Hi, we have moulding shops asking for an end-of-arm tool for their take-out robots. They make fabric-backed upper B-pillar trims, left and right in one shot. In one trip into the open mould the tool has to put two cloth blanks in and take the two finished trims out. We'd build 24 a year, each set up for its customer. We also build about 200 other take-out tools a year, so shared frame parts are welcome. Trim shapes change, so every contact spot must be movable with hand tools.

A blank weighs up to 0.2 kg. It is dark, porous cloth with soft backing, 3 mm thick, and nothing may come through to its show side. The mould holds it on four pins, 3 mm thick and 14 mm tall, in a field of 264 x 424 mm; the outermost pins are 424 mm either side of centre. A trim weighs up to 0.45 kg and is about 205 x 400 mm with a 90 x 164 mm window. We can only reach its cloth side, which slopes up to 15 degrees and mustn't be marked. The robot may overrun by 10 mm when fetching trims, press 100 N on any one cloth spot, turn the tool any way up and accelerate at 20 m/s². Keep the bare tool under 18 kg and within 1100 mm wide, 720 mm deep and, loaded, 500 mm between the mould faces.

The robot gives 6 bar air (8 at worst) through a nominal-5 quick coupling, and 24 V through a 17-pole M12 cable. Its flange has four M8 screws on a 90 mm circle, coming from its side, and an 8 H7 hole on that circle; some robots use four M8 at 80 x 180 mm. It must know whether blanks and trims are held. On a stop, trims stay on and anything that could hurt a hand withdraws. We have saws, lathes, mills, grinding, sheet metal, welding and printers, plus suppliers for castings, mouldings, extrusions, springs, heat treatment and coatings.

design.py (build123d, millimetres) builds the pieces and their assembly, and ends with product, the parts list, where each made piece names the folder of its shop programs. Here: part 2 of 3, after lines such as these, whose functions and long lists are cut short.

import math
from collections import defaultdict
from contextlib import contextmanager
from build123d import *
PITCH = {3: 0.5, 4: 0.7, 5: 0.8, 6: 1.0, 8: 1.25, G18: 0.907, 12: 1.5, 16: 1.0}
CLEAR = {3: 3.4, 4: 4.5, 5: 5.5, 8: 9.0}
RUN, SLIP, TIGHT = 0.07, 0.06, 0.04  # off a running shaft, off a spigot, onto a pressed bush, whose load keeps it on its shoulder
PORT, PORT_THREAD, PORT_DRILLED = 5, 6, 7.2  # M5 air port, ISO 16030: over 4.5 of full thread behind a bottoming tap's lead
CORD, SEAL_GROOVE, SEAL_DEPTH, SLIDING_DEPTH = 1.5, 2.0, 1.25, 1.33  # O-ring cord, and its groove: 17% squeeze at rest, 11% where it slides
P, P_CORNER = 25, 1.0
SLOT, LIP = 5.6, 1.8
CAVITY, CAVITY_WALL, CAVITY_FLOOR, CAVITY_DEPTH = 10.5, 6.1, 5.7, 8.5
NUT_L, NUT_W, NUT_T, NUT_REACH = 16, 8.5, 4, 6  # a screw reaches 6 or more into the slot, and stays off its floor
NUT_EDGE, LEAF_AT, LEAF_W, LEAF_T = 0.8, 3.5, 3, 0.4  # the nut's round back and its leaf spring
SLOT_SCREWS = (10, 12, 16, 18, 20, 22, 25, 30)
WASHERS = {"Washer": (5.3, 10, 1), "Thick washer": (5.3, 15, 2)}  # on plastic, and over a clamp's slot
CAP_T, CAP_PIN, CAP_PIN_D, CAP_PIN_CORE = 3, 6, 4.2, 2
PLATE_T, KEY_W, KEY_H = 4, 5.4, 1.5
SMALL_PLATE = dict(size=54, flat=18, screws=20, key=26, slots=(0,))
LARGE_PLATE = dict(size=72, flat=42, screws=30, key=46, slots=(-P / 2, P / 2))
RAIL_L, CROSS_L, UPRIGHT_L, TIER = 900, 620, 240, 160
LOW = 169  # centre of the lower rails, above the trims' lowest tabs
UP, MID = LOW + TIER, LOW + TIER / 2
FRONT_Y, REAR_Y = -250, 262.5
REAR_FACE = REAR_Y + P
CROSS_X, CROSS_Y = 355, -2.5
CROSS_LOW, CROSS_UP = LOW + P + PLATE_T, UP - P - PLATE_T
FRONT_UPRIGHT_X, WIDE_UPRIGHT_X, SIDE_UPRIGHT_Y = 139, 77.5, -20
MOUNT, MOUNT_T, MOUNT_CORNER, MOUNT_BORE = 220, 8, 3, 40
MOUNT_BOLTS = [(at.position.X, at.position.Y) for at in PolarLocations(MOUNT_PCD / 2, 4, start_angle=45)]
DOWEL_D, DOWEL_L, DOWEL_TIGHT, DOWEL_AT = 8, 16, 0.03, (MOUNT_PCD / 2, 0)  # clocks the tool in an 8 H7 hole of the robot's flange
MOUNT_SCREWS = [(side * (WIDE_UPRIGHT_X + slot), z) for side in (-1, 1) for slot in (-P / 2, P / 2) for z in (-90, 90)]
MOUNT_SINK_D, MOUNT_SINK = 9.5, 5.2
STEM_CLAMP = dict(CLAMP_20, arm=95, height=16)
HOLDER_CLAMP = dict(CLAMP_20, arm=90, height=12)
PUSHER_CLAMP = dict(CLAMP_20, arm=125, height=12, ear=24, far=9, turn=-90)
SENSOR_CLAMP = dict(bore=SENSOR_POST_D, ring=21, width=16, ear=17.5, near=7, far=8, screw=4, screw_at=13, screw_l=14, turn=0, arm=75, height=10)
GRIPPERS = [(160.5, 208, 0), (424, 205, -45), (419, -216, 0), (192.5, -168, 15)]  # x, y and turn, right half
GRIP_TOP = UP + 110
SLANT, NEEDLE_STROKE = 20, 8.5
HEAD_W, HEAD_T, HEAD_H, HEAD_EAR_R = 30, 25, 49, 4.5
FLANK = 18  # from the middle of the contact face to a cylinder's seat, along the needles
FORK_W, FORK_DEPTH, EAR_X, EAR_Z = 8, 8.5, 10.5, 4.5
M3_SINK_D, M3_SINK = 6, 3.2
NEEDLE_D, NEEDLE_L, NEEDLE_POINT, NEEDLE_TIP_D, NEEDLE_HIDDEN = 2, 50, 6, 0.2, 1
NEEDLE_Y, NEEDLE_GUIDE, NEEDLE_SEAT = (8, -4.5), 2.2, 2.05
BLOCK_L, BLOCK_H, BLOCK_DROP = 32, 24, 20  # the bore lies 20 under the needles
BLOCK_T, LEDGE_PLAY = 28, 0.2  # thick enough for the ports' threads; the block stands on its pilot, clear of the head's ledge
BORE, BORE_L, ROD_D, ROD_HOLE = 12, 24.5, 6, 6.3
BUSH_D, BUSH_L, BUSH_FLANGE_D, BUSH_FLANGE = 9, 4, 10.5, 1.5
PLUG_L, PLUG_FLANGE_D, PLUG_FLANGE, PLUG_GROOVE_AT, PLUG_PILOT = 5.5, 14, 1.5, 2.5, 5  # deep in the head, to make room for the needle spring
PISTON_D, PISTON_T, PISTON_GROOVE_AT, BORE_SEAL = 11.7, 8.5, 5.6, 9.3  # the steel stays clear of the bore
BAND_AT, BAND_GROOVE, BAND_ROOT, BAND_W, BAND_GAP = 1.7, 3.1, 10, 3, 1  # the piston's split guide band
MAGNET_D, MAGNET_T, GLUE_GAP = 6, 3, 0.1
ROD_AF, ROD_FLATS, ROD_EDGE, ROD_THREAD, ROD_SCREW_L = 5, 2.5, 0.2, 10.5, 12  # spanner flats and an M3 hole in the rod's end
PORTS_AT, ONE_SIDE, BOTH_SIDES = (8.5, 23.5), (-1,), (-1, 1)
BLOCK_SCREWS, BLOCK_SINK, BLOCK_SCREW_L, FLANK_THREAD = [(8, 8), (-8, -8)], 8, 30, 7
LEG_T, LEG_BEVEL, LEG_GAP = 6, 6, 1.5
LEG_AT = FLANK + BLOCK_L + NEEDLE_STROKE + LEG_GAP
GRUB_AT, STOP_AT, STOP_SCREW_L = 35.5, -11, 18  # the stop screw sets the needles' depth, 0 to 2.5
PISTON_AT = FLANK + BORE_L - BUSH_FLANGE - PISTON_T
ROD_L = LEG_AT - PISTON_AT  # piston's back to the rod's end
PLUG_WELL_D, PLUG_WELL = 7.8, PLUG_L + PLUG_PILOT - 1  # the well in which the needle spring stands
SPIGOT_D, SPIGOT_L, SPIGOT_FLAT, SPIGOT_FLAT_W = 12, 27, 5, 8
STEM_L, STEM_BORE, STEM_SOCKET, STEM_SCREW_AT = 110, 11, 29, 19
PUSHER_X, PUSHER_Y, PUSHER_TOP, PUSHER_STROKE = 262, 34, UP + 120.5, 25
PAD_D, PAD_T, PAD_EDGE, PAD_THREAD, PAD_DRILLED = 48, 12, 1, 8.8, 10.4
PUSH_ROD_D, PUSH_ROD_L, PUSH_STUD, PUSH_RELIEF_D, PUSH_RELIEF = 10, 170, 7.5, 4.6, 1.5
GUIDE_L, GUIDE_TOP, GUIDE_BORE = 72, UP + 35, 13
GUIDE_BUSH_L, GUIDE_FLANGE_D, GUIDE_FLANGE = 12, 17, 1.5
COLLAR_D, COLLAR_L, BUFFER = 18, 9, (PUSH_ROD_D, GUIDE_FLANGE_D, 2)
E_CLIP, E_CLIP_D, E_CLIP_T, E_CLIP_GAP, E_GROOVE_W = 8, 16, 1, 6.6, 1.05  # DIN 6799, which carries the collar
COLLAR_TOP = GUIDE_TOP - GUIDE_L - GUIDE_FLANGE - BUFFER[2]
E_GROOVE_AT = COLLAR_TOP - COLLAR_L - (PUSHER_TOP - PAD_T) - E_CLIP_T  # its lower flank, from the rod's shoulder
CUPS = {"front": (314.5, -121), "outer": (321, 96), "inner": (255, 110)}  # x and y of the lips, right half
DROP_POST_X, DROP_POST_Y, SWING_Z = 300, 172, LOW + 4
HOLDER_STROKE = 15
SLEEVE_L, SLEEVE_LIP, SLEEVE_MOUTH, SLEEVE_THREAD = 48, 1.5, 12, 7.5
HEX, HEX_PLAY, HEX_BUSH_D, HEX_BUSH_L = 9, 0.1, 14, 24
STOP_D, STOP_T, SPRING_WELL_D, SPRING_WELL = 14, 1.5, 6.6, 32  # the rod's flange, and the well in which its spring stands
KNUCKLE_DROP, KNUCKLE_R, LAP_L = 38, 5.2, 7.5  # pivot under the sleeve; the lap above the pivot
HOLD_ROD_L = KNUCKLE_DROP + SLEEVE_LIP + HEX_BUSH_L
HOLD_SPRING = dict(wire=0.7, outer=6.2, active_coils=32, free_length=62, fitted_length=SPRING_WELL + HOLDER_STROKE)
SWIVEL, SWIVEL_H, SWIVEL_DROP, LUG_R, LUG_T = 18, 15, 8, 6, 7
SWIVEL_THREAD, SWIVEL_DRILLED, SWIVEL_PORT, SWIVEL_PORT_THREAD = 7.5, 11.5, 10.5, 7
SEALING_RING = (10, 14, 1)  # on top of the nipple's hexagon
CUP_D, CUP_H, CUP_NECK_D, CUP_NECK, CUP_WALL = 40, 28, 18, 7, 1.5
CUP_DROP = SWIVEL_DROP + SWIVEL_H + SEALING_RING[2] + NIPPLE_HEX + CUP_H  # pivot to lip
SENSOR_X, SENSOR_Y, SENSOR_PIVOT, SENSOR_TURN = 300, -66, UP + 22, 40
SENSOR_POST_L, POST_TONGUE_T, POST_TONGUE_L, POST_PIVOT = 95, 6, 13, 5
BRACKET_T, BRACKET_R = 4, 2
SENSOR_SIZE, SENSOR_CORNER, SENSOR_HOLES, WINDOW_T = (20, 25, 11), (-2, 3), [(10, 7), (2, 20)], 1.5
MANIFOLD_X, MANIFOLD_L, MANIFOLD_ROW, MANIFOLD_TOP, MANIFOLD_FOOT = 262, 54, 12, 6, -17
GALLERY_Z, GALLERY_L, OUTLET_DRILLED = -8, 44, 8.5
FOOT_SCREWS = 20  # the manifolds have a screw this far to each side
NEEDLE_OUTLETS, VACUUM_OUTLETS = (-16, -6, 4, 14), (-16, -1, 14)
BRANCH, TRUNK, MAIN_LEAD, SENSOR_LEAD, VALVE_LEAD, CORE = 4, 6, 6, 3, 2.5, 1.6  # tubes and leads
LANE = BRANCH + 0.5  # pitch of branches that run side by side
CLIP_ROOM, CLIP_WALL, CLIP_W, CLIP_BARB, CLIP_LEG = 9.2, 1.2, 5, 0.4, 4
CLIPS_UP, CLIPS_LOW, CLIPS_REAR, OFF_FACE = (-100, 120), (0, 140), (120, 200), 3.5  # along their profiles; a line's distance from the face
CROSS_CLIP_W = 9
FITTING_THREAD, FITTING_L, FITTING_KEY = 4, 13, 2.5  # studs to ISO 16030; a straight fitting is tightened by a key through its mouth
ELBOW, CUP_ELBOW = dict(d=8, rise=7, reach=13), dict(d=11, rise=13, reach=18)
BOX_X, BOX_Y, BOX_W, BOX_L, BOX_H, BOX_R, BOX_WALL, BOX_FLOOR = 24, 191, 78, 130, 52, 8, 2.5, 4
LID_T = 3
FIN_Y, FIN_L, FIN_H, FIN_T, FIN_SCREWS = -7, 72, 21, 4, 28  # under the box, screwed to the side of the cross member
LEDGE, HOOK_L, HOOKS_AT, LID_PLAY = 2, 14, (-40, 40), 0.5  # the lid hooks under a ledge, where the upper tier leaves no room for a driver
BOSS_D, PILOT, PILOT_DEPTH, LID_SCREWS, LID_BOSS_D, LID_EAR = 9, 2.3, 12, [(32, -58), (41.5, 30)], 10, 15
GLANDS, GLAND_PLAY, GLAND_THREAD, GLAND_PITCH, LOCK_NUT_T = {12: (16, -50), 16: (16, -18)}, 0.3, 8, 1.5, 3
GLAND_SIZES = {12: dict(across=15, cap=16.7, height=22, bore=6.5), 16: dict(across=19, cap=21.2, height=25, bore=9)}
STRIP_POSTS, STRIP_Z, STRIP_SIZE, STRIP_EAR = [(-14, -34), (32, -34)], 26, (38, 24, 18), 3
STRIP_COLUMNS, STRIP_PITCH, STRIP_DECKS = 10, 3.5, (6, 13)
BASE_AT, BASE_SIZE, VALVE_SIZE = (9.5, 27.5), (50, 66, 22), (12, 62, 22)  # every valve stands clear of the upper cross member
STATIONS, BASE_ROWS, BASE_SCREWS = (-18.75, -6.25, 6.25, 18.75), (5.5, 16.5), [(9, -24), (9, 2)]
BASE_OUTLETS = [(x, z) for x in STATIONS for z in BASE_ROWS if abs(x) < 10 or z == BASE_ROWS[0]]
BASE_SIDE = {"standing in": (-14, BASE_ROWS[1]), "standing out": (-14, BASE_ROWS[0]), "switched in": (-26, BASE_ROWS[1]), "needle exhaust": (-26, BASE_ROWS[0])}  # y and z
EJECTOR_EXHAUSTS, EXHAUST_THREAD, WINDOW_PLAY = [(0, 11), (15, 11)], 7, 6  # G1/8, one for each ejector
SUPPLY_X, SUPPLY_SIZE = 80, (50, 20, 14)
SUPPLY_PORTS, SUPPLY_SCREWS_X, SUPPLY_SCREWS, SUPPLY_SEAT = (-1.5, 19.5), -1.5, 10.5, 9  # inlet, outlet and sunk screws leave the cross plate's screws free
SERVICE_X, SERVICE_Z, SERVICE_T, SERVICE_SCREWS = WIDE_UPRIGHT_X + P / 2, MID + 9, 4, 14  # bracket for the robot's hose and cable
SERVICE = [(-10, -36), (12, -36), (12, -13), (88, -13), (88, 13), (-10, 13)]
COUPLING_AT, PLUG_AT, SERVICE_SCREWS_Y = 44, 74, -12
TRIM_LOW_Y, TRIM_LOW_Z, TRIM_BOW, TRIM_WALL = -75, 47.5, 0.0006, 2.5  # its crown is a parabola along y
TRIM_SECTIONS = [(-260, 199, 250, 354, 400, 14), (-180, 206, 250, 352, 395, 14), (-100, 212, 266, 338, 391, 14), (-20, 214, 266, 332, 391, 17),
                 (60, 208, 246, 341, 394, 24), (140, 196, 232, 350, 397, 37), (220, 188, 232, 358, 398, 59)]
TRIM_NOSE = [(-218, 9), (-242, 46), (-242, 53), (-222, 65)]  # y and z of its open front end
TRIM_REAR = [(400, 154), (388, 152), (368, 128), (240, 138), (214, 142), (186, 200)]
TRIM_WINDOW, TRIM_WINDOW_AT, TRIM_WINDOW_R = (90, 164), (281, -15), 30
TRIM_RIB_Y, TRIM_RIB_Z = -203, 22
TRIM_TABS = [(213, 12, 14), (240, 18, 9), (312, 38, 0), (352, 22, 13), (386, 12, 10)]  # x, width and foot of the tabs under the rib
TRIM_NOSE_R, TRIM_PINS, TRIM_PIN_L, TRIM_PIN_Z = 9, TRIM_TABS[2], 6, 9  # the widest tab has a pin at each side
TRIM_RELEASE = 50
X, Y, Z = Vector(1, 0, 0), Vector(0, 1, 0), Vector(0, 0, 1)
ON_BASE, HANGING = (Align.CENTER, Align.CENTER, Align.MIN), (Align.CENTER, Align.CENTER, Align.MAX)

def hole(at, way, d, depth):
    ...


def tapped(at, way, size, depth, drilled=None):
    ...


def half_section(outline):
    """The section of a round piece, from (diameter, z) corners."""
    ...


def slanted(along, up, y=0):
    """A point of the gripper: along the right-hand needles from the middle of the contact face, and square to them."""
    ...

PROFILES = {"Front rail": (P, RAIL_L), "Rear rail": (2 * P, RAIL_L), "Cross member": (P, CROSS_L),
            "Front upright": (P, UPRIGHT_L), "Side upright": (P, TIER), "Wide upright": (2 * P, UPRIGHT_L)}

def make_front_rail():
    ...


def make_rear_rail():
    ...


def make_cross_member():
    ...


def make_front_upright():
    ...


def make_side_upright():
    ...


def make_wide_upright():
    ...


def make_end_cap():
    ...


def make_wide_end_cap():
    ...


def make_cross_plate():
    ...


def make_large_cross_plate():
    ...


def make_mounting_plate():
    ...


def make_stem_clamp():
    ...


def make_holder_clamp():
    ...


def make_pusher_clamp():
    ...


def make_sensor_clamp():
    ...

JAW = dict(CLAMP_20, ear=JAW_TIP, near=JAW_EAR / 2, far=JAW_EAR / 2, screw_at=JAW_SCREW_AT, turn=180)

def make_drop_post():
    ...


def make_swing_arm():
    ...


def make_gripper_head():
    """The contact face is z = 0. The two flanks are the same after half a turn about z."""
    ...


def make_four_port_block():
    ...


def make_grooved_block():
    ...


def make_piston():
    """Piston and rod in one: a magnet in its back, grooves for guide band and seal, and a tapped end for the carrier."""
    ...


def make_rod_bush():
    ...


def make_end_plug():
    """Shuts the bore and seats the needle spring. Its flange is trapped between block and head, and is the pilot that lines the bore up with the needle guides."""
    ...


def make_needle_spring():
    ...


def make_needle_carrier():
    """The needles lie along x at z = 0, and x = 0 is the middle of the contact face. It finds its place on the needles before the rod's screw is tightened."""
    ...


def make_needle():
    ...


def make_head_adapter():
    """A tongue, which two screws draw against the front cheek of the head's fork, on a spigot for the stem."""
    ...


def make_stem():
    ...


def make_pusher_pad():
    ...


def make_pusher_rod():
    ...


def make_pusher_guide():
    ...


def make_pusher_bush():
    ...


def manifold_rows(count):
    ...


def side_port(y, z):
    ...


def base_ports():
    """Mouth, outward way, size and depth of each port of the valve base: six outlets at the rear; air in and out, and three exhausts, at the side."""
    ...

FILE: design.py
def make_terminal_strip():
    """Two decks of ten ways, each with a wire entry on either side."""
    w, length, h = STRIP_SIZE
    (x0, _), (x1, _) = STRIP_POSTS
    with BuildPart() as part:
        Box(w, length, h, align=ON_BASE)
        with BuildSketch():
            SlotCenterToCenter(x1 - x0, BOSS_D - 1)
        extrude(amount=STRIP_EAR)
        with GridLocations(x1 - x0, 0, 2, 1):
            Hole(3.2 / 2)
        with Locations([(0, 0, z) for z in STRIP_DECKS]), GridLocations(STRIP_PITCH, length, STRIP_COLUMNS, 2):
            Box(2.4, 8, 3, mode=Mode.SUBTRACT)
    return part.part


def make_supply_valve():
    with BuildPart() as part:
        Box(*SUPPLY_SIZE, align=ON_BASE)
        fillet(part.edges().filter_by(Axis.Z), 1.5)
        with Locations((SUPPLY_SCREWS_X, 0, SUPPLY_SIZE[2])), GridLocations(2 * SUPPLY_SCREWS, 0, 2, 1):
            CounterBoreHole(CLEAR[5] / 2, MOUNT_SINK_D / 2, SUPPLY_SIZE[2] - SUPPLY_SEAT)
        for x in SUPPLY_PORTS:
            tapped((x, 0, SUPPLY_SIZE[2]), -Z, PORT, PORT_THREAD, 10)
    return part.part


def service_outline():
    with BuildSketch() as outline:
        Polygon(SERVICE, align=None)
        fillet(outline.vertices(), BRACKET_R)
    return outline.sketch


def service_holes():
    return [((0, SERVICE_SCREWS_Y + y), CLEAR[5]) for y in (-SERVICE_SCREWS, SERVICE_SCREWS)] + [((x, 0), 12 + GLAND_PLAY) for x in (COUPLING_AT, PLUG_AT)]


def make_service_bracket():
    """Holds the air coupling and the plug beside the mounting plate, facing the robot, and takes the pull of its hose and cable."""
    with BuildPart() as part:
        extrude(service_outline(), amount=SERVICE_T)
        for at, d in service_holes():
            hole(at, Z, d, SERVICE_T)
    return part.part


def make_override_button():
    with BuildPart() as part:
        Box(3, 14, 8, align=(Align.MIN, Align.CENTER, Align.CENTER))
        fillet(part.edges().filter_by(Axis.X), 2)
    return part.part


# ================================================================ standard parts
def socket_screw(size, length):
    head, key = {3: (5.5, 2.5), 4: (7, 3), 5: (8.5, 4)}[size]
    with BuildPart() as part:
        Cylinder(head / 2, size, align=ON_BASE)
        Cylinder(size / 2, length, align=HANGING)
        with BuildSketch(Plane.XY.offset(size)):
            RegularPolygon(key / 2, 6, major_radius=False)
        extrude(amount=-0.55 * size, mode=Mode.SUBTRACT)
    return part.part


def set_screw(size, length):
    with BuildPart() as part:
        Cylinder(size / 2, length, align=HANGING)
        chamfer(part.edges().group_by(Axis.Z)[0], 0.12 * size)
        with BuildSketch():
            RegularPolygon(size / 4, 6, major_radius=False)
        extrude(amount=-0.39 * min(size, length), mode=Mode.SUBTRACT)
    return part.part


def pan_screw(size, length, head, height):
    with BuildPart() as part:
        Cylinder(head / 2, height, align=ON_BASE)
        fillet(part.edges().group_by(Axis.Z)[-1], 0.7 * height)
        Cylinder(size / 2, length, align=HANGING)
    return part.part


def nut(size, across, height):
    with BuildPart() as part:
        with BuildSketch():
            RegularPolygon(across / 2, 6, major_radius=False)
            Circle(size / 2, mode=Mode.SUBTRACT)
        extrude(amount=height)
    return part.part


def o_ring(bore):
    with BuildPart() as part:
        Torus((bore + CORD) / 2, CORD / 2)
    return part.part


def dowel(d, length):
    with BuildPart() as part:
        Cylinder(d / 2, length, align=ON_BASE)
        chamfer(part.edges().filter_by(GeomType.CIRCLE), d / 10)
    return part.part


def make_magnet():
    with BuildPart() as part:
        Cylinder(MAGNET_D / 2, MAGNET_T, align=ON_BASE)
    return part.part


def make_e_clip():
    with BuildPart() as part:
        Cylinder(E_CLIP_D / 2, E_CLIP_T, align=ON_BASE)
        Hole(E_CLIP / 2)
        Box(E_CLIP_D, E_CLIP_GAP, E_CLIP_T, align=(Align.MIN, Align.CENTER, Align.MIN), mode=Mode.SUBTRACT)
    return part.part


def make_slot_nut():
    """Its round back lets it roll in through the slot's mouth. The leaf, drawn as it sits and 1 mm prouder when free, presses on the slot's floor and keeps it where it is set."""
    floor = LIP - CAVITY_DEPTH
    with BuildPart() as part:
        with BuildSketch(Plane.YZ):
            with BuildLine():
                Polyline((-NUT_W / 2, -NUT_EDGE), (-NUT_W / 2, 0), (NUT_W / 2, 0), (NUT_W / 2, -NUT_EDGE))
                ThreePointArc((NUT_W / 2, -NUT_EDGE), (0, -NUT_T), (-NUT_W / 2, -NUT_EDGE))
            make_face()
        extrude(amount=NUT_L / 2, both=True)
        with BuildSketch(Plane.XZ):
            Polygon((LEAF_AT, LEAF_T - NUT_T), (NUT_L / 2 - 1, floor), (NUT_L / 2, floor), (NUT_L / 2, floor + LEAF_T), (NUT_L / 2 - 1, floor + LEAF_T),
                    (LEAF_AT + LEAF_T, LEAF_T - NUT_T), align=None)
        extrude(amount=LEAF_W / 2, both=True)
        Hole(5 / 2)
    return part.part


def straight_fitting(tube):
    """Push-in fitting with an M5 stud, a round body and an inner hexagon."""
    with BuildPart() as part:
        Cylinder(PORT / 2, FITTING_THREAD, align=HANGING)
        Cylinder(tube / 2 + 1.8, FITTING_L, align=ON_BASE)
        hole(Z * FITTING_L, -Z, tube, 7)
        with BuildSketch():
            RegularPolygon(FITTING_KEY / 2, 6, major_radius=False)
        extrude(amount=FITTING_L, both=True, mode=Mode.SUBTRACT)
    return part.part


def elbow_fitting(size, sockets):
    """Swivelling push-in fitting with an M5 stud, and sockets for a branch tube at the given angles."""
    d, rise, reach = size["d"], size["rise"], size["reach"]
    with BuildPart() as part:
        Cylinder(PORT / 2, FITTING_THREAD, align=HANGING)
        with BuildSketch():
            RegularPolygon(d / 2, 6)
        extrude(amount=2.5)
        with Locations((0, 0, 2.5)):
            Cylinder(d / 2 - 0.2, rise + d / 2 - 2.5, align=ON_BASE)
        mouths = [Plane(Z * rise + X.rotate(Axis.Z, a) * reach, z_dir=X.rotate(Axis.Z, a)) for a in sockets]
        with Locations(mouths):
            Cylinder(d / 2 - 0.5, reach - 1, align=HANGING)
        for mouth in mouths:
            hole(mouth.origin, -mouth.z_dir, BRANCH, 7)
            hole(mouth.origin, -mouth.z_dir, 2, reach)
        hole(Z * -FITTING_THREAD, Z, 2.4, FITTING_THREAD + rise + 1.5)
    return part.part


def make_tube_clip():
    """An open loop whose two barbed legs spring behind the lips of a slot along x."""
    leg, room = SLOT / 2, CLIP_ROOM / 2
    half = [(room + CLIP_WALL, CLIP_ROOM + 2 * CLIP_WALL), (room + CLIP_WALL, 0), (leg, 0), (leg, -LIP), (leg + CLIP_BARB, -LIP), (leg - CLIP_BARB, -CLIP_LEG),
            (leg - CLIP_WALL, -CLIP_LEG), (leg - CLIP_WALL, CLIP_WALL), (room, CLIP_WALL), (room, CLIP_ROOM + CLIP_WALL)]
    with BuildPart() as part:
        with BuildSketch(Plane.YZ):
            Polygon(half[::-1] + [(-y, z) for y, z in half], align=None)
        extrude(amount=CLIP_W / 2, both=True)
    return part.part


def make_cross_clip():
    """A loop that leads a tube across the slot, on the same barbed legs."""
    leg, outside = SLOT / 2, CLIP_ROOM + 2 * CLIP_WALL
    with BuildPart() as part:
        Box(outside, CROSS_CLIP_W, outside, align=ON_BASE)
        with Locations(Z * CLIP_WALL):
            Box(CLIP_ROOM, CROSS_CLIP_W, CLIP_ROOM, align=ON_BASE, mode=Mode.SUBTRACT)
        with BuildSketch(Plane.YZ):
            Polygon((leg - CLIP_WALL, 0), (leg - CLIP_WALL, -CLIP_LEG), (leg - CLIP_BARB, -CLIP_LEG), (leg + CLIP_BARB, -LIP), (leg, -LIP), (leg, 0), align=None)
            mirror(about=Plane.YZ)
        extrude(amount=CLIP_W / 2, both=True)
    return part.part


def silencer(d, length, size, stud, bore):
    with BuildPart() as part:
        Cylinder(d / 2, length, align=ON_BASE)
        fillet(part.edges().group_by(Axis.Z)[-1], 2)
        Cylinder(size / 2, stud, align=HANGING)
        hole(Z * -stud, Z, bore, stud + length - 4)
    return part.part


def gland(size):
    across, cap, height, bore = GLAND_SIZES[size].values()
    with BuildPart() as part:
        revolve(half_section([(bore, -GLAND_THREAD), (size, -GLAND_THREAD), (size, 5.5), (cap, 5.5), (cap, height - 6), (size, height), (bore, height)]))
        with BuildSketch():
            RegularPolygon(across / 2, 6, major_radius=False)
            Circle(bore / 2, mode=Mode.SUBTRACT)
        extrude(amount=3.5)
    return part.part


def make_air_coupling():
    """Bulkhead plug for a quick coupling of nominal bore 5, with a push-in socket for the trunk tube behind."""
    with BuildPart() as part:
        revolve(half_section([(TRUNK, -FITTING_L), (10, -FITTING_L), (10, -GLAND_THREAD), (12, -GLAND_THREAD), (12, 3.5), (9.5, 3.5), (9.5, 8), (7.5, 9), (7.5, 11), (9.5, 12),
                              (9.5, 13), (7.5, 14), (7.5, 19), (5, 19), (5, 7 - FITTING_L), (TRUNK, 7 - FITTING_L)]))
        with BuildSketch():
            RegularPolygon(15 / 2, 6, major_radius=False)
            Circle(5 / 2, mode=Mode.SUBTRACT)
        extrude(amount=3.5)
    return part.part


def make_panel_plug():
    """M12 A-coded panel plug, IEC 61076-2-101, with its key."""
    with BuildPart() as part:
        revolve(half_section([(0, -8), (12, -8), (12, 14), (8.4, 14), (8.4, 6), (0, 6)]))
        with BuildSketch():
            RegularPolygon(15 / 2, 6, major_radius=False)
        extrude(amount=3.5)
        with Locations((4, 0, 6)):
            Box(1.5, 1.2, 7, align=ON_BASE)
    return part.part


# ================================================================ the trim
def crown(y):
    return TRIM_LOW_Z + TRIM_BOW * (y - TRIM_LOW_Y) ** 2


def trim_hull(wall):
    """The right-hand trim as a full body; with a wall, the room under it."""
    sections = []
    for y, inner, a, b, outer, edge in TRIM_SECTIONS:
        top, inner, outer = crown(y) - wall, inner + 1.3 * wall, outer - 1.3 * wall
        with BuildSketch(Plane.XZ.offset(-y)) as section:
            with BuildLine():
                Bezier((inner, edge + 4), ((inner + a) / 2, top), ((inner + a) / 2, top), (a, top))
                Line((a, top), (b, top))
                Bezier((b, top), ((outer + b) / 2, top), ((outer + b) / 2, top), (outer, edge + 4))
                Polyline((outer, edge + 4), (outer, edge - wall), (inner, edge - wall), (inner, edge + 4))
            make_face()
        sections.append(section.sketch)
    with BuildPart() as part:
        loft(sections)
        with BuildSketch(Plane.YZ) as side:
            foot, chin, brow, top = TRIM_NOSE
            nose = [(brow[0] - 20, brow[1] - 12 - wall), (top[0], top[1] - wall)] if wall else [chin, brow, top]
            Polygon((brow[0] - 20, 0) if wall else foot, (300, 0), (300, LOW), (top[0] + 30, LOW), (top[0] + 30, top[1] - wall), *nose[::-1], align=None)
            if not wall:
                fillet([v for v in side.vertices() if math.dist((v.X, v.Y), brow) < 0.01], TRIM_NOSE_R)
        extrude(amount=RAIL_L, mode=Mode.INTERSECT)
    return part.part


def make_right_trim():
    """The customer's part, with its wall, rib and tabs only"""
    hull, room = trim_hull(0), trim_hull(TRIM_WALL)
    with BuildPart() as part:
        add(hull)
        with BuildSketch(Plane.XZ.offset(-TRIM_RIB_Y)):
            with Locations((0, TRIM_RIB_Z)):
                Rectangle(RAIL_L, LOW, align=Align.MIN)
        rib = extrude(amount=-TRIM_WALL, mode=Mode.PRIVATE)
        add(room - rib, mode=Mode.SUBTRACT)
        with BuildSketch():
            Polygon(*TRIM_REAR[::-1], (TRIM_REAR[0][0], 300), (TRIM_REAR[-1][0], 300), align=None)
            with Locations(TRIM_WINDOW_AT):
                RectangleRounded(*TRIM_WINDOW, TRIM_WINDOW_R)
        extrude(amount=LOW, mode=Mode.SUBTRACT)
        with BuildSketch(Plane.XZ.offset(-TRIM_RIB_Y)):
            for x, width, foot in TRIM_TABS:
                with Locations((x, TRIM_RIB_Z)):
                    Trapezoid(width, TRIM_RIB_Z - foot, 82, rotation=180, align=(Align.CENTER, Align.MIN))
            with Locations((TRIM_PINS[0], TRIM_PIN_Z)):
                Rectangle(TRIM_PINS[1] + 2 * TRIM_PIN_L, TRIM_WALL)
        extrude(amount=-TRIM_WALL)
    return part.part


def make_left_trim():
    right = make_right_trim()
    with BuildPart() as part:
        add(right)
        mirror(about=Plane.YZ, mode=Mode.REPLACE)
    return part.part


# ================================================================ where each copy goes, and in what order
places, bodies, loaded = defaultdict(list), defaultdict(list, frame=[]), {}
joins, joints, stops, springs, drives, cables, tools, show_axes = [], [], [], [], [], [], [], defaultdict(list)
benches = [[]]


def frame(origin, z, x=None):
    return Plane(origin, x_dir=x, z_dir=z).location


def point(place, *offset):
    return list((place * Pos(*offset)).position) if offset else list(place.position)


def way(place, direction=Z):
    return (place * Pos(direction)).position - place.position


def copy(piece, place, body="frame"):
    places[piece].append(place)
    bodies[body].append(name := f"{piece}-{len(places[piece])}")
    return name


def put(names, start, travel):
    """A step of the assembly; like copies that come straight down or up share one."""
    step, steps = {"put": names, "from": [round(v, 6) for v in start], "travel": travel}, benches[-1]
    last = steps[-1] if steps and isinstance(steps[-1], dict) else {}
    alike = (last.get("from"), last.get("travel")) == (step["from"], travel) and last["put"][0].rpartition("-")[0] == names[0].rpartition("-")[0]
    if alike and step["from"][2]:
        last["put"] += names
    else:
        steps.append(step)


def fit(piece, place, start=Z, travel=30, body="frame"):
    """Places a copy, which comes from `start` in its own frame."""
    name = copy(piece, place, body)
    put([name], way(place, start), travel)
    return name


@contextmanager
def group(name, start=None, travel=None, path=None):
    benches.append([])
    yield
    steps = benches.pop()
    benches[-1] += [{"group": name, "steps": steps}, {"put": [f"@{name}"], **({"path": path} if path else {"from": list(start), "travel": travel})}]


def screw(size, length, place, body="frame", sunk=0):
    return fit(f"Screw M{size}x{length}", place, Z, length + sunk + 2, body)


def lay_profile(piece, place, start):
    """A profile, and after it its slot nuts, which stay where they are set."""
    name = copy(piece, place)
    put([name], start, 40)
    loaded[name] = (place, PROFILES[piece], [])
    benches[-1].append(loaded[name][2])
    return name


def bolt(host, face, grip, apart=0, sunk=0, under=None):
    """A screw, or a pair `apart` to each side, through a washer `under` its head and `grip` into the host's slot; the face has x along the slot and z outward."""
    place, (_, length), steps = loaded[host]
    stack = grip + (WASHERS[under][2] if under else 0)
    for spot in (face * Pos(x, 0, 0) for x in sorted({-apart, apart})):
        along = round((place.inverse() * spot).position.Z, 3)
        steps.append({"put": [copy("Slot nut", spot * Pos(0, 0, -LIP))], "from": list(way(place, Z if along >= 0 else -Z)), "travel": round(length / 2 - abs(along) + NUT_L)})
        if under:
            fit(under, spot * Pos(0, 0, grip), Z, sunk + 5)
        screw(5, min(n for n in SLOT_SCREWS if n >= stack + NUT_REACH), spot * Pos(0, 0, stack), sunk=sunk)
    steps.sort(key=lambda step: -step["travel"])


class Crossing:
    """A cross plate on a profile's face, with x along that profile; the other profile lies across its top."""

    def __init__(self, face, large=False, from_below=False):
        self.face, self.plate = face, LARGE_PLATE if large else SMALL_PLATE
        fit("Large cross plate" if large else "Cross plate", face, -Z if from_below else Z, 10)

    def bolt_under(self, host):
        for y in self.plate["slots"]:
            bolt(host, self.face * Pos(0, y, 0), PLATE_T, self.plate["screws"])

    def bolt_over(self, host):
        bolt(host, self.face * Pos(0, 0, PLATE_T) * Rot(180, 0, 90), PLATE_T, self.plate["screws"])


def ladder(z, inward):
    """Rear rail, three cross members on its inner side, front rail."""
    up = Z * inward
    rear = lay_profile("Rear rail", frame((0, REAR_Y, z), X, Y), up)
    members, fronts = {}, []
    for x in (0, -CROSS_X, CROSS_X):
        crossing = Crossing(frame((x, REAR_Y, z + inward * P / 2), up, X), large=True)
        crossing.bolt_under(rear)
        members[x] = lay_profile("Cross member", frame((x, CROSS_Y, z + inward * (P + PLATE_T)), Y, X), up)
        crossing.bolt_over(members[x])
        fronts.append(Crossing(frame((x, FRONT_Y, z + inward * P / 2), up, X), from_below=True))
        fronts[-1].bolt_over(members[x])
    front = lay_profile("Front rail", frame((0, FRONT_Y, z), X, Y), -up)
    for crossing in fronts:
        crossing.bolt_under(front)
    return rear, front, members


def mount_clamp(piece, clamp, host, bore, arm, out, slots, flip=False):
    """A slotted clamp against a profile's face: `bore` lies in that face, `slots` are its distances from the slots."""
    place = frame(Vector(bore) + out * clamp["height"] / 2, -Z if flip else Z, arm.cross(-Z if flip else Z))
    name = copy(piece, place)
    put([name], out, 20)
    for distance in slots:
        bolt(host, frame(Vector(bore) + arm * distance, out, arm.cross(Z)), clamp["height"], under="Thick washer")
    return name, place


def tighten(clamp_name, place, clamp, held):
    screw(clamp["screw"], clamp["screw_l"], place * Rot(0, 0, clamp["turn"]) * Pos(clamp["screw_at"], -clamp["near"], 0) * Rot(90, 0, 0))
    joins.append([held, clamp_name, "clamp"])


def slide(name, body, at, axis, stroke, ends, on="frame", **more):
    joints.append({"name": name, "type": "slide", "on": on, "moves": body, "at": at, "axis": list(axis), "range": [0, stroke], **more})
    stops.extend({"joint": name, "at": value, "between": pair} for value, pair in zip((0, stroke), ends))


def line(d, finish, corners, first_body="frame"):
    """A tube or lead through straight runs whose corners are bent to a little over three diameters."""
    corners = [Vector(c) for c in corners]
    runs = [(b - a).normalized() for a, b in zip(corners, corners[1:])]
    through = [(corners[0], runs[0])]
    for corner, before, after in zip(corners[1:], runs, runs[1:]):
        reach = 3.2 * d * math.tan(math.radians(before.get_angle(after)) / 2)
        through += [(corner - before * reach, before), (corner + after * reach, after)]
    through.append((corners[-1], runs[-1]))
    cables.append({"d": d, "finish": finish, "through": [[first_body if k < 2 else "frame", [round(v, 2) for v in p], [round(v, 4) for v in t]] for k, (p, t) in enumerate(through)]})


def socket(place, angle=None, size=ELBOW):
    """Mouth and outward way of a fitting's tube socket."""
    if angle is None:
        return Vector(point(place, 0, 0, FITTING_L)), way(place)
    return Vector(point(place * Rot(0, 0, angle), size["reach"], 0, size["rise"])), way(place * Rot(0, 0, angle), X)


TUBE, LEAD = "clear", "#9a9c9e plastic"  # polyurethane tube and PVC lead
ALONG_X = Rot(0, 90, 0)


def needle_slide(label, flank, block_piece):
    """One cylinder on the head's flank, with its carrier and two needles."""
    body, axis = f"{label} slide", flank * Pos(0, 0, -BLOCK_DROP)
    seat = axis * Pos(FLANK, 0, 0)
    with group(f"{label} cylinder", way(flank, X), 20):
        block = fit(block_piece, seat)
        fit("Rod seal", seat * Pos(BORE_L + BUSH_L + SEAL_GROOVE / 2, 0, 0) * ALONG_X, -Z, 35)
        bush = fit("Rod bush", seat * Pos(BORE_L, 0, 0) * ALONG_X, -Z, 35)
        with group(f"{label} piston", way(flank, -X), 65):
            piston = fit("Piston", axis * Pos(PISTON_AT, 0, 0) * ALONG_X, body=body)
            magnet = fit("Magnet", axis * Pos(PISTON_AT + GLUE_GAP, 0, 0) * ALONG_X, -Z, 6, body)
            fit("Bore seal", axis * Pos(PISTON_AT + PISTON_GROOVE_AT + SEAL_GROOVE / 2, 0, 0) * ALONG_X, Z, ROD_L, body)
            band = fit("Guide band", axis * Pos(PISTON_AT + BAND_AT + (BAND_GROOVE - BAND_W) / 2, 0, 0) * ALONG_X, -Z, 8, body)
        spring = fit("Needle spring", seat * Pos(PLUG_L - PLUG_WELL, 0, 0) * ALONG_X, -Z, 35)
        with group(f"{label} plug", way(flank, -X), 12):
            fit("End plug", seat * ALONG_X)
            fit("Bore seal", seat * Pos(PLUG_GROOVE_AT + SEAL_GROOVE / 2, 0, 0) * ALONG_X, Z, 8)
    for y, z in BLOCK_SCREWS:
        screw(3, BLOCK_SCREW_L, seat * Pos(BLOCK_L - BLOCK_SINK, y, z) * ALONG_X)
    with group(f"{label} carrier", way(flank, X), 55):
        carrier = fit("Needle carrier", flank, body=body)
        for y in NEEDLE_Y:
            fit("Needle", flank * Pos(NEEDLE_HIDDEN, y, 0) * ALONG_X, -Z, 22, body)
        for y in NEEDLE_Y:
            fit("Needle set screw", flank * Pos(GRUB_AT, y, 0) * Rot(-math.copysign(90, y), 0, 0) * Pos(0, 0, NEEDLE_D / 2 + 3), Z, 10, body)
        stop = fit("Stop screw", flank * Pos(LEG_AT - LEG_GAP + STOP_SCREW_L, 0, STOP_AT) * ALONG_X, Z, 12, body)
    screw(3, ROD_SCREW_L, axis * Pos(LEG_AT + LEG_T - M3_SINK, 0, 0) * ALONG_X, body, M3_SINK)  # 1.2 N m
    fit("Nut M3", flank * Pos(LEG_AT + LEG_T, 0, STOP_AT) * ALONG_X, Z, 12, body)
    joins.extend([[bush, block, "press"], [magnet, piston, "glue"], [band, piston, "snap"]])
    slide(label, body, point(axis, PISTON_AT, 0, 0), way(flank, -X), NEEDLE_STROKE, ([piston, bush], [stop, block]))
    springs.append({"copy": spring, "from": ["frame", point(seat, PLUG_L - PLUG_WELL, 0, 0)], "to": [body, point(axis, PISTON_AT, 0, 0)]})
    force = math.pi / 4 * (BORE ** 2 - ROD_D ** 2) / 10  # newtons a bar: air on the rod's side drives the needles out
    drives.append({"joint": label, "by": [block, piston], "rated": round(6 * force), "peak": round(8 * force), "speed": 60})
    show_axes["needles"].append(label)
    return seat


def gripper(label, x, y, turn, front):
    """Head, two needle slides, fittings, adapter and stem. Gives the stem, and the first corners of its two feed tubes."""
    head = Pos(x, y, GRIP_TOP) * Rot(0, 0, turn)
    ported = head * Rot(0, 0, 180 * front)
    with group(label, Z, STEM_L):
        name = fit("Gripper head", head)
        right = needle_slide(f"{label} needles A", ported * Rot(0, SLANT, 0), "Four-port block")
        needle_slide(f"{label} needles B", ported * Rot(0, 0, 180) * Rot(0, SLANT, 0), "Grooved block")
        for at in PORTS_AT:
            fit("Port plug", right * Pos(at, -BLOCK_T / 2, 0) * Rot(90, 0, 0), Z, 8)
        ports = {}
        # One inner elbow is swivelled down, so that its link makes a loop that can be plugged in
        for side, at, piece, angle in ((1, 0, "Elbow", 270), (-1, 0, "Branch elbow", 0), (-1, 1, "Elbow", 55), (1, 1, "Branch elbow", 125)):
            spot = slanted(FLANK + PORTS_AT[at], -BLOCK_DROP)
            ports[side, at] = ported * frame((side * spot.X, BLOCK_T / 2, spot.Z), Y, X.rotate(Axis.Y, -angle))
            fit(piece, ports[side, at], Z, 10)
        foot = head * Pos(0, 0, -HEAD_H)
        fit("Head adapter", foot, -Z, 12)
        for ear in (-EAR_X, EAR_X):
            screw(3, 12, foot * Pos(ear, M3_SINK - HEAD_T / 2, EAR_Z) * Rot(90, 0, 0), sunk=M3_SINK)
        stem = fit("Stem", foot, -Z, SPIGOT_L + 3)
        fit("Stem set screw", foot * Pos(0, -SPIGOT_FLAT - 5, -STEM_SCREW_AT) * Rot(90, 0, 0), Z, 8)
    a, b, sag = socket(ports[-1, 0], 90)[0], socket(ports[1, 0], 0)[0], Z * -18
    line(BRANCH, TUBE, [a, a + sag, (a + b) / 2 + sag + way(ported, Y) * 6, b + sag, b])
    (a, a_out), (b, b_out) = socket(ports[-1, 1], 0), socket(ports[1, 1], 0)
    line(BRANCH, TUBE, [a, a + a_out * 13, b + b_out * 13, b])
    tools.append({"on": name, "at": point(head), "payload_kg": 0.05})
    (a, a_out), (b, b_out), inward = socket(ports[-1, 0], 0), socket(ports[1, 1], 90), way(ported, -Y)
    outside = b + b_out * 5 + way(ported, X) * 18
    return stem, [[a, a + a_out * 13, a + a_out * 13 - Z * 36 + inward * 3], [b, b + b_out * 5, outside, outside - Z * 24]]


def pusher(label, side, member):
    x, body, rod_top = side * PUSHER_X, f"{label} rod", PUSHER_TOP - PAD_T
    clamp, place = mount_clamp("Pusher clamp", PUSHER_CLAMP, member, (x, PUSHER_Y, CROSS_UP + P / 2), X * side, Z, [CROSS_X - PUSHER_X], flip=side < 0)
    at = Pos(x, PUSHER_Y, 0)
    with group(label, Z, 110):
        guide = fit("Pusher guide", at * Pos(0, 0, GUIDE_TOP))
        bushes = [fit("Pusher bush", at * end, -Z, 15) for end in (Pos(0, 0, GUIDE_TOP) * Rot(180, 0, 0), Pos(0, 0, GUIDE_TOP - GUIDE_L))]
        spring = fit("Pusher spring", at * Pos(0, 0, GUIDE_TOP + GUIDE_FLANGE), Z, 10)
        with group(f"{label} plunger", Z, PUSH_ROD_L + 5):
            rod = fit("Pusher rod", at * Pos(0, 0, rod_top), body=body)
            fit("Pusher pad", at * Pos(0, 0, rod_top), Z, 10, body)
        buffer = fit("Buffer", at * Pos(0, 0, COLLAR_TOP), -Z, 30, body)
        fit("Stop collar", at * Pos(0, 0, COLLAR_TOP), -Z, 30, body)
        clip = fit("E-clip", at * Pos(0, 0, rod_top + E_GROOVE_AT), -X, 15, body)
        fit("Collar set screw", at * Pos(0, (PUSH_ROD_D - RUN) / 2 + 4, COLLAR_TOP - COLLAR_L / 2) * Rot(-90, 0, 0), Z, 8, body)
    tighten(clamp, place, PUSHER_CLAMP, guide)
    joins.extend([[clip, rod, "snap"]] + [[bush, guide, "press"] for bush in bushes])
    slide(label, body, point(at, 0, 0, GUIDE_TOP), -Z, PUSHER_STROKE, ([buffer, bushes[1]], [rod, bushes[0]]))
    springs.append({"copy": spring, "from": ["frame", point(at, 0, 0, GUIDE_TOP + GUIDE_FLANGE)], "to": [body, point(at, 0, 0, rod_top)]})
    show_axes["pushers"].append(label)


def knuckle(side, cup):
    """The pivot of a cup that stands square on the trim, and its tilt."""
    x, y = CUPS[cup]
    tilt = math.atan(2 * TRIM_BOW * (y - TRIM_LOW_Y))
    return Vector(side * x, y - CUP_DROP * math.sin(tilt), crown(y) + CUP_DROP * math.cos(tilt)), math.degrees(tilt)


def cup_holder(label, side, cup):
    """The sprung holder comes into its clamp from above; the cup is then hung on its knuckle. Gives the sleeve and the vacuum socket."""
    (pivot, tilt), body = knuckle(side, cup), f"{label} rod"
    half_turn = Rot(0, 0, 0 if cup == "front" else 180)
    rod, block = Pos(pivot) * half_turn, Pos(pivot) * Rot(tilt, 0, 0) * half_turn
    seat, well = rod * Pos(0, 0, HOLD_ROD_L), rod * Pos(0, 0, HOLD_ROD_L + STOP_T - SPRING_WELL)
    with group(label, Z, 80):
        sleeve = fit("Holder sleeve", rod * Pos(0, 0, KNUCKLE_DROP))
        bush = fit("Hexagon bush", seat * Rot(0, 0, -90), Z, SLEEVE_L)
        plunger = fit("Holder rod", rod * Rot(0, 0, -90), Z, SLEEVE_L + KNUCKLE_DROP + 10, body)
        spring = fit("Holder spring", well, Z, 60)
        cap = fit("Sleeve cap", rod * Pos(0, 0, KNUCKLE_DROP + SLEEVE_L), Z, 30)
    elbow = block * frame((SWIVEL / 2, 0, SWIVEL_PORT - SWIVEL_DROP - SWIVEL_H), X, Z if cup == "front" else -Y)
    with group(f"{label} head", -Z, 25):
        fit("Swivel block", block, body=body)
        fit("Cup elbow", elbow, Z, 10, body)
        ring = block * Pos(0, 0, -SWIVEL_DROP - SWIVEL_H - SEALING_RING[2])
        fit("Sealing ring", ring, -Z, 5, body)
        nipple = fit("Cup nipple", ring, -Z, 10, body)
        neck = block * Pos(0, 0, CUP_H - CUP_DROP)
        bellows, lip = copy("Cup bellows", neck, body), copy("Cup lip", neck, body)
        put([bellows, lip], way(block, -Z), 12)
    screw(4, 10, rod * Pos(-HEX / 2, 0, 0) * Rot(0, -90, 0), body)
    joins.extend([[bush, sleeve, "press"], [bellows, nipple, "snap"]])
    slide(label, body, point(seat), Z, HOLDER_STROKE, ([plunger, bush], [plunger, cap]))
    springs.append({"copy": spring, "from": ["frame", point(well, 0, 0, HOLD_SPRING["fitted_length"])], "to": [body, point(well)]})
    tools.append({"on": lip, "at": point(block, 0, 0, -CUP_DROP), "payload_kg": 0.15})
    show_axes["cups"].append(label)
    return sleeve, socket(elbow, 0, CUP_ELBOW)

def cup_group(half, side, member):
    """Two holders in slotted clamps, and one on a swing arm under a drop post. Gives the vacuum sockets."""
    sockets = {}
    for cup in ("front", "outer"):
        pivot, _ = knuckle(side, cup)
        clamp, place = mount_clamp("Holder clamp", HOLDER_CLAMP, member, (pivot.X, pivot.Y, CROSS_LOW - P / 2), X * side, -Z, [CROSS_X - abs(pivot.X)], flip=side > 0)
        sleeve, sockets[cup] = cup_holder(f"{half} {cup} cup", side, cup)
        tighten(clamp, place, HOLDER_CLAMP, sleeve)
    foot, (pivot, _) = Vector(side * DROP_POST_X, DROP_POST_Y, SWING_Z), knuckle(side, "inner")
    clamp, place = mount_clamp("Stem clamp", STEM_CLAMP, member, (foot.X, foot.Y, CROSS_LOW + P / 2), X * side, Z, [CROSS_X - DROP_POST_X], flip=side > 0)
    tip = Vector(pivot.X, pivot.Y, SWING_Z)
    reach = (foot - tip).normalized()
    post_place, arm_place = frame(foot, reach * side, Z), frame(tip, Z * side, reach)
    post = fit("Drop post", post_place, -X, 30)
    tighten(clamp, place, STEM_CLAMP, post)
    arm = fit("Swing arm", arm_place, -X, 35)
    tighten(post, post_place, JAW, arm)
    sleeve, sockets["inner"] = cup_holder(f"{half} inner cup", side, "inner")
    tighten(arm, arm_place, JAW, sleeve)
    return sockets


def fabric_sensor(side, member):
    """Gives the point where the sensor's lead leaves it."""
    clamp, place = mount_clamp("Sensor clamp", SENSOR_CLAMP, member, (side * SENSOR_X, SENSOR_Y, CROSS_UP - P / 2), X * side, -Z, [CROSS_X - SENSOR_X], flip=side > 0)
    top = Pos(side * SENSOR_X, SENSOR_Y, SENSOR_PIVOT) * Rot(0, 0, side * SENSOR_TURN)
    post = fit("Sensor post", top, Z, 40)
    tighten(clamp, place, SENSOR_CLAMP, post)
    bracket = top * frame((0, BRACKET_T / 2, 0), Y * side, X * -side)
    fit("Sensor bracket", bracket, Z * side, 10)
    screw(4, 10, top * Pos(0, -POST_TONGUE_T, 0) * Rot(90, 0, 0))
    case = bracket * Pos(0, 0, side * (BRACKET_T + SENSOR_SIZE[2]) / 2)
    put([copy("Sensor", case), copy("Sensor window", case)], way(top, Y), 10)
    for x, y in SENSOR_HOLES:
        screw(3, 14, case * Pos(x, y, side * SENSOR_SIZE[2] / 2) * Rot(90 - 90 * side, 0, 0))
    return Vector(point(case, SENSOR_SIZE[0] - 6, SENSOR_CORNER[1], 0))


def mount_manifold(piece, rail, side, z, rows, outlets, spout_piece):
    """Gives, for each gallery from the rail outward, its inlet's mouth and its outlets' mouths."""
    place = Pos(side * MANIFOLD_X, REAR_FACE + rows * MANIFOLD_ROW / 2, z) * Rot(0, 0, 90 - 90 * side)
    ys = [side * y for y in manifold_rows(rows)]
    inlets = [place * frame((-MANIFOLD_L / 2, y, GALLERY_Z), -X) for y in ys]
    spouts = [[place * frame((x, y, MANIFOLD_FOOT), -Z, Y * -side) for x in outlets] for y in ys]
    with group(f"{piece} {side}", Y, 30):
        fit(piece, place)
        for inlet in inlets:
            fit("Trunk fitting", inlet, Z, 8)
        for spout in sum(spouts, []):
            fit(spout_piece, spout, Z, 8)
    bolt(rail, frame((side * MANIFOLD_X, REAR_FACE, z), Y, X), rows * MANIFOLD_ROW, FOOT_SCREWS)
    return [(socket(inlet)[0], [socket(spout, 0 if spout_piece == "Elbow" else None)[0] for spout in row]) for inlet, row in zip(inlets, spouts)]


BOX = Pos(BOX_X, BOX_Y, CROSS_LOW + P / 2)
BASE = BOX * Pos(*BASE_AT, BOX_FLOOR)
STRIP = BOX * Pos((Vector(STRIP_POSTS[0]) + Vector(STRIP_POSTS[1])) / 2 + Z * STRIP_Z)
SUPPLY = Pos(SUPPLY_X, REAR_Y - P / 2, LOW + P / 2)
SERVICE_PLACE = frame((SERVICE_X, REAR_FACE + PLATE_T, SERVICE_Z), -Y, X)
COUPLING, PLUG = (SERVICE_PLACE * Pos(x, 0, 0) * Rot(180, 0, 0) for x in (COUPLING_AT, PLUG_AT))


def valve_box(rail, member):
    """The supply valve, and the box with valve terminal, glands and terminal strip. Gives the mouths of the six outlets."""
    put([copy("Supply valve", SUPPLY), copy("Override button", SUPPLY * Pos(SUPPLY_SIZE[0] / 2, -2, SUPPLY_SIZE[2] - 5))], Z, 20)
    bolt(rail, SUPPLY * Pos(SUPPLY_SCREWS_X, 0, 0), SUPPLY_SEAT, SUPPLY_SCREWS, sunk=SUPPLY_SIZE[2] - SUPPLY_SEAT)
    valve_in, valve_out = (SUPPLY * Pos(x, 0, SUPPLY_SIZE[2]) * Rot(0, 0, turn) for x, turn in zip(SUPPLY_PORTS, (-75, -90)))
    for port in (valve_in, valve_out):
        fit("Elbow", port, Z, 8)
    outlets = [BASE * frame(mouth, out) for mouth, out, *_ in base_ports()[:len(BASE_OUTLETS)]]
    air = {name: BASE * frame(*side_port(*at)) for name, at in BASE_SIDE.items()}
    with group("valve box", Z, 70):
        fit("Valve box", BOX)
        on_base = [copy("Needle valve" if abs(x) < 10 else "Ejector", BASE * Pos(x, 0, BASE_SIZE[2])) for x in STATIONS]
        put([copy("Valve base", BASE), *on_base], Z, BOX_H)
        for x, y in BASE_SCREWS:
            screw(4, 10, BASE * Pos(x, y, -BOX_FLOOR) * Rot(180, 0, 0))
        fit("Silencer", air["needle exhaust"], Z, 20)
        for at in EJECTOR_EXHAUSTS:
            fit("Ejector silencer", BASE * frame(*side_port(*at)), Z, 20)
        for port in outlets + [air["standing in"]]:
            fit("Trunk fitting", port, Z, 20)
        for name in ("standing out", "switched in"):
            fit("Branch fitting", air[name], Z, 20)
        for (x, y), piece, lock in zip(GLANDS.values(), ("Gland", "Large gland"), ("Lock nut", "Large lock nut")):
            fit(piece, BOX * Pos(x, y, 0) * Rot(180, 0, 0), Z, 12)
            fit(lock, BOX * Pos(x, y, BOX_FLOOR), Z, BOX_H)
        fit("Terminal strip", STRIP, Z, 30)
        for x, y in STRIP_POSTS:
            fit("Box screw", BOX * Pos(x, y, STRIP_Z + STRIP_EAR), Z, 12)
    bolt(member, frame((P / 2, BOX_Y + FIN_Y, CROSS_LOW), X, Y), FIN_T, FIN_SCREWS, under="Washer")
    benches[-1].append({"put": [copy("Box lid", BOX * Pos(0, 0, BOX_H))], "path": [[LEDGE + LID_PLAY, 0, 0], [0, 0, 10]]})
    for x, y in LID_SCREWS:
        fit("Box screw", BOX * Pos(x, y, BOX_H + LID_T), Z, 12)
    start, end = Vector(point(COUPLING, 0, 0, -FITTING_L)), socket(air["standing in"])[0]
    line(TRUNK, TUBE, [start, (start.X, end.Y, start.Z), end + X * 22, end])
    start, (end, out) = socket(air["standing out"])[0], socket(valve_in, 0)
    line(BRANCH, TUBE, [start, start + X * 17, end + out * 11, end])
    start, end = socket(valve_out, 0)[0], socket(air["switched in"])[0]
    line(BRANCH, TUBE, [start, (start.X, end.Y, start.Z), (start.X, end.Y, end.Z), end])
    return [socket(port)[0] for port in outlets]


def service_bracket(upright):
    with group("service bracket", -Y, 25):
        fit("Service bracket", SERVICE_PLACE)
        for piece, place in (("Air coupling", COUPLING), ("Panel plug", PLUG)):
            fit(piece, place, Z, 20)
            fit("Lock nut", place * Pos(0, 0, -SERVICE_T) * Rot(180, 0, 0), Z, 12)
    bolt(upright, SERVICE_PLACE * Pos(0, SERVICE_SCREWS_Y, 0) * Rot(0, 0, 90), SERVICE_T, SERVICE_SCREWS)


def mounting_plate(uprights):
    back = REAR_FACE + PLATE_T + P
    place = frame((0, back, MID), Y, X)
    with group("mounting plate", Y, 30):
        plate = fit("Mounting plate", place)
        for x, y in MOUNT_BOLTS:
            fit("Thread insert", place * Pos(x, y, 0), Z, MOUNT_T + 2)
        joins.append([fit("Dowel", place * Pos(*DOWEL_AT, 0), Z, MOUNT_T + 2), plate, "press"])
    for x, z in MOUNT_SCREWS:
        bolt(uprights[math.copysign(1, x)], frame((x, back, MID + z), Y, Z), MOUNT_T - MOUNT_SINK)


def lay_out():
    halves = {-1: "left", 1: "right"}
    low_rear, low_front, low_members = ladder(LOW, 1)
    cups = {side: cup_group(half, side, low_members[side * CROSS_X]) for side, half in halves.items()}

    wide, waiting = {}, []
    for side in halves:
        for piece, x, y, rail, large in (("Wide upright", WIDE_UPRIGHT_X, REAR_FACE, low_rear, True), ("Front upright", FRONT_UPRIGHT_X, FRONT_Y + P / 2, low_front, False)):
            lower = Crossing(frame((side * x, y + PLATE_T, LOW), -Y, Z), large, from_below=True)
            lower.bolt_over(rail)
            upright = lay_profile(piece, frame((side * x, y + PLATE_T + P / 2, MID), Z, X), Y)
            lower.bolt_under(upright)
            waiting.append(Crossing(frame((side * x, y + PLATE_T, UP), -Y, Z), large))
            waiting[-1].bolt_under(upright)
            wide.setdefault(side, upright)
    service_bracket(wide[1])
    outlets = valve_box(low_rear, low_members[0])

    clamps, leads = {}, {}
    with group("upper ladder", path=[[0, -8, 0], [0, 0, 200]]):
        up_rear, up_front, up_members = ladder(UP, -1)
        for side, half in halves.items():
            for k, (x, y, _) in enumerate(GRIPPERS):
                rail, arm, slots = (up_rear, Y, [REAR_Y - P / 2 - y, REAR_Y + P / 2 - y]) if y > 0 else (up_front, -Y, [y - FRONT_Y])
                clamps[side, k] = mount_clamp("Stem clamp", STEM_CLAMP, rail, (side * x, y, UP - P / 2), arm, -Z, slots)
            pusher(f"{half} pusher", side, up_members[side * CROSS_X])
            leads[side] = fabric_sensor(side, up_members[side * CROSS_X])
    for crossing, rail in zip(waiting, [up_rear, up_front] * 2):
        crossing.bolt_over(rail)

    for side in halves:
        crossings = []
        for z, members in ((CROSS_LOW, low_members), (CROSS_UP, up_members)):
            crossings.append(Crossing(frame((side * (CROSS_X + P / 2), SIDE_UPRIGHT_Y, z), X * side, Y)))
            crossings[-1].bolt_under(members[side * CROSS_X])
        upright = lay_profile("Side upright", frame((side * (CROSS_X + P + PLATE_T), SIDE_UPRIGHT_Y, MID), Z, X), X * side)
        for crossing in crossings:
            crossing.bolt_over(upright)

    for name, (place, (width, length), _) in loaded.items():
        for end in (place, place * Rot(180, 0, 0)):
            joins.append([fit("End cap" if width == P else "Wide end cap", end * Pos(0, 0, length / 2), Z, CAP_PIN + 2), name, "press"])

    mounting_plate(wide)

    for side, half in halves.items():
        galleries = mount_manifold("Needle manifold", up_rear, side, UP, 2, NEEDLE_OUTLETS, "Branch fitting")
        (vacuum_inlet, vacuum_outlets), = mount_manifold("Vacuum manifold", low_rear, side, LOW, 1, VACUUM_OUTLETS, "Elbow")
        for k, (x, y, turn) in enumerate(GRIPPERS):
            stem, feeds = gripper(f"{half} gripper {k + 1}", side * x, y, side * turn, y < 0)
            tighten(*clamps[side, k], STEM_CLAMP, stem)
            for row, feed in enumerate(feeds):
                needle_branch(side, k, row, feed, clamps[side, k][1], galleries[row][1][(0, 3, 2, 1)[k]])
        for row, (inlet, _) in enumerate(galleries):
            trunk(side, outlets[2 + side + row], inlet, CROSS_UP - 24 + 7 * row, (14, -2)[row])
        trunk(side, outlets[0 if side < 0 else -1], vacuum_inlet, CROSS_LOW + 21)
        for cup, outlet in zip(("inner", "outer", "front"), vacuum_outlets):
            vacuum_branch(f"{half} {cup} cup rod", side, cup, cups[side][cup], outlet)
            joins.append([fit("Cross clip", frame((outlet.X, REAR_Y - P / 2, LOW - P / 2), -Z, X), Z, CLIP_LEG + 2), low_rear, "snap"])
        sensor_lead(side, leads[side])
        clips = [(members[side * CROSS_X], frame((side * (CROSS_X - P / 2), y, z), X * -side, Y))
                 for members, z, spots in ((up_members, CROSS_UP, CLIPS_UP), (low_members, CROSS_LOW, CLIPS_LOW)) for y in spots]
        for host, place in clips + [(low_rear, frame((side * x, REAR_Y - P, LOW), -Y, X)) for x in CLIPS_REAR]:
            joins.append([fit("Tube clip", place, Z, CLIP_LEG + 2), host, "snap"])
        trim = fit(f"{half.capitalize()} trim", Location(), -Z, TRIM_RELEASE, f"{half} trim")
        x, y = CUPS["outer"]
        slide(f"{half} trim", f"{half} trim", [side * x, y, crown(y)], -Z, TRIM_RELEASE, (), on=f"{half} outer cup rod", loose=True)
    box_leads()


def needle_branch(side, k, row, feed, clamp, outlet):
    """From a gripper down its stem, along the upper tier, and up into the manifold."""
    beside = Vector(point(clamp, (-15, 15)[row], 17, 0))
    under = CROSS_UP - 17 - 5 * row
    corners = list(feed)
    if GRIPPERS[k][1] > 0:
        corners += [(beside.X, beside.Y, UP + 20), (beside.X, beside.Y, under)]
    else:  # the front row's tubes run behind the front rail and along the side cross member
        lower = LANE * (abs(abs(beside.X) - CROSS_X) > abs(GRIPPERS[k][0] - CROSS_X))
        x, level, inward = CROSS_X - P / 2 - OFF_FACE - LANE * (k - 2), UP + 5 - lower, 2 * LANE * (k - 2)
        under = CROSS_UP - 27 - lower
        corners += [(beside.X, beside.Y, level), (side * (x - 8), beside.Y, level), (side * x, beside.Y + 45, CROSS_UP + LANE / 2 - lower),
                    (side * x, DROP_POST_Y, CROSS_UP + LANE / 2 - lower), (side * (MANIFOLD_X + 15 - inward), REAR_Y - P, under)]
    line(BRANCH, TUBE, corners + [(outlet.X, outlet.Y, under), outlet])


def trunk(side, start, inlet, z, lean=None):
    """From the valve terminal, past the wide upright, and behind the rear rail to a manifold; one that first rises to z leans by `lean`, outward if positive."""
    y, edge = REAR_FACE - 3.5, WIDE_UPRIGHT_X + P
    rise = [] if lean is None else [(start.X + side * lean, y, z)]
    line(TRUNK, TUBE, [start, (start.X, y, start.Z), *rise, (side * (edge + 8), y, z), (side * (edge + 42), inlet.Y + 2, inlet.Z), inlet])


def vacuum_branch(body, side, cup, feed, outlet):
    """From a cup, with slack for its stroke, through a clip under the rear rail to the manifold. The front cup's runs in the clips of the side cross member."""
    (mouth, out), z = feed, LOW - P / 2 - CLIP_ROOM + 1
    corners = [mouth, mouth + out * 20]
    if cup == "front":
        x = side * (CROSS_X - P / 2 - OFF_FACE - LANE)
        corners += [(x, -70, z), (x, CLIPS_LOW[0] - 20, CROSS_LOW), (x, CLIPS_LOW[1] + 16, CROSS_LOW), (x, DROP_POST_Y + 15, z)]
    line(BRANCH, TUBE, corners + [(outlet.X, REAR_Y - P - 10, z), (outlet.X, REAR_Y - 2, z), outlet - Y * 6, outlet], body)


def through_gland(size, x, y, z):
    """From the nearer side of the terminal strip down through a gland to the height z; x and y place the lead in the gland's insert."""
    spot, strip = Vector(point(BOX, *GLANDS[size], GLAND_THREAD + 4)) + Vector(x, y), STRIP.position
    entry = Vector(spot.X, strip.Y + math.copysign(STRIP_SIZE[1] / 2, spot.Y - strip.Y), strip.Z + STRIP_DECKS[0])
    return [entry, spot, Vector(spot.X, spot.Y, z)]


def sensor_lead(side, end):
    """From the box along the lower rear rail and side cross member, and up to the sensor."""
    corners, x, y = through_gland(16, side * 2, 1.5, LOW), side * (CROSS_X - P / 2 - OFF_FACE), REAR_Y - P - OFF_FACE + 0.6
    corners += [(corners[-1].X, y, LOW), (side * (CROSS_X - 62), y, LOW), (x, DROP_POST_Y + 25, CROSS_LOW), (x, SIDE_UPRIGHT_Y - 15, CROSS_LOW),
                (side * (CROSS_X - 28), SIDE_UPRIGHT_Y - 15, CROSS_UP - 5), (end.X + 4 * side, end.Y + 5, UP - 10), end]
    line(SENSOR_LEAD, LEAD, corners)


def box_leads():
    for pole in (-1, 1):  # the supply valve's two flying leads
        corners, end = through_gland(16, pole, -2, LOW + 3 + pole), Vector(point(SUPPLY, -12 - pole, -SUPPLY_SIZE[1] / 2, 7))
        line(CORE, LEAD, corners + [(end.X, corners[-1].Y, corners[-1].Z), end - Y * 40, end])
    end, y, z = Vector(point(PLUG, 0, 0, -GLAND_THREAD)), REAR_Y - P - CLIP_ROOM + 2, LOW - 1.5
    line(MAIN_LEAD, LEAD, through_gland(12, 0, 0, z - 4) + [(CLIPS_REAR[0] - 30, y, z), (end.X, y, z), (end.X, y, end.Z), end])
    for x in STATIONS:
        end = Vector(point(BASE, x, -VALVE_SIZE[1] / 2, BASE_SIZE[2] + 13))
        start = Vector(point(STRIP, 0.8 * x, STRIP_SIZE[1] / 2, STRIP_DECKS[1]))
        line(VALVE_LEAD, LEAD, [start, start + Y * 5, end - Y * 5, end])


def flat(steps):
    steps = [s for step in steps for s in (step if isinstance(step, list) else [step])]
    return [dict(step, steps=flat(step["steps"])) if "group" in step else step for step in steps]


def copies(piece, shape):
    return [place * shape for place in places[piece]]


def made(material, finish, *names):
    return {name: {"folder": name.lower().replace(" ", "_").replace("-", "_"), "material": material, "finish": finish} for name in names}


def thread(male, size, start, end, pitch=None):
    return {"male": male, "d": size, "pitch": pitch or PITCH[size], "from": list(start), "to": list(end)}


if __name__ == "__main__":
    lay_out()
    assembly = Compound(children=[
        *copies("Front rail", make_front_rail()),  # Front rail
        *copies("Rear rail", make_rear_rail()),  # Rear rail
        *copies("Cross member", make_cross_member()),  # Cross member
        *copies("Front upright", make_front_upright()),  # Front upright
        *copies("Side upright", make_side_upright()),  # Side upright
        *copies("Wide upright", make_wide_upright()),  # Wide upright
        *copies("End cap", make_end_cap()),  # End cap
        *copies("Wide end cap", make_wide_end_cap()),  # Wide end cap
        *copies("Cross plate", make_cross_plate()),  # Cross plate
        *copies("Large cross plate", make_large_cross_plate()),  # Large cross plate
        *copies("Mounting plate", make_mounting_plate()),  # Mounting plate
        *copies("Stem clamp", make_stem_clamp()),  # Stem clamp
        *copies("Holder clamp", make_holder_clamp()),  # Holder clamp
        *copies("Pusher clamp", make_pusher_clamp()),  # Pusher clamp
        *copies("Sensor clamp", make_sensor_clamp()),  # Sensor clamp
        *copies("Drop post", make_drop_post()),  # Drop post
        *copies("Swing arm", make_swing_arm()),  # Swing arm
        *copies("Gripper head", make_gripper_head()),  # Gripper head
        *copies("Four-port block", make_four_port_block()),  # Four-port block
        *copies("Grooved block", make_grooved_block()),  # Grooved block
        *copies("Piston", make_piston()),  # Piston
        *copies("Rod bush", make_rod_bush()),  # Rod bush
        *copies("End plug", make_end_plug()),  # End plug
        *copies("Needle spring", make_needle_spring()),  # Needle spring
        *copies("Needle carrier", make_needle_carrier()),  # Needle carrier
        *copies("Needle", make_needle()),  # Needle
        *copies("Head adapter", make_head_adapter()),  # Head adapter
        *copies("Stem", make_stem()),  # Stem
        *copies("Pusher pad", make_pusher_pad()),  # Pusher pad
        *copies("Pusher rod", make_pusher_rod()),  # Pusher rod
        *copies("Pusher guide", make_pusher_guide()),  # Pusher guide
        *copies("Pusher bush", make_pusher_bush()),  # Pusher bush
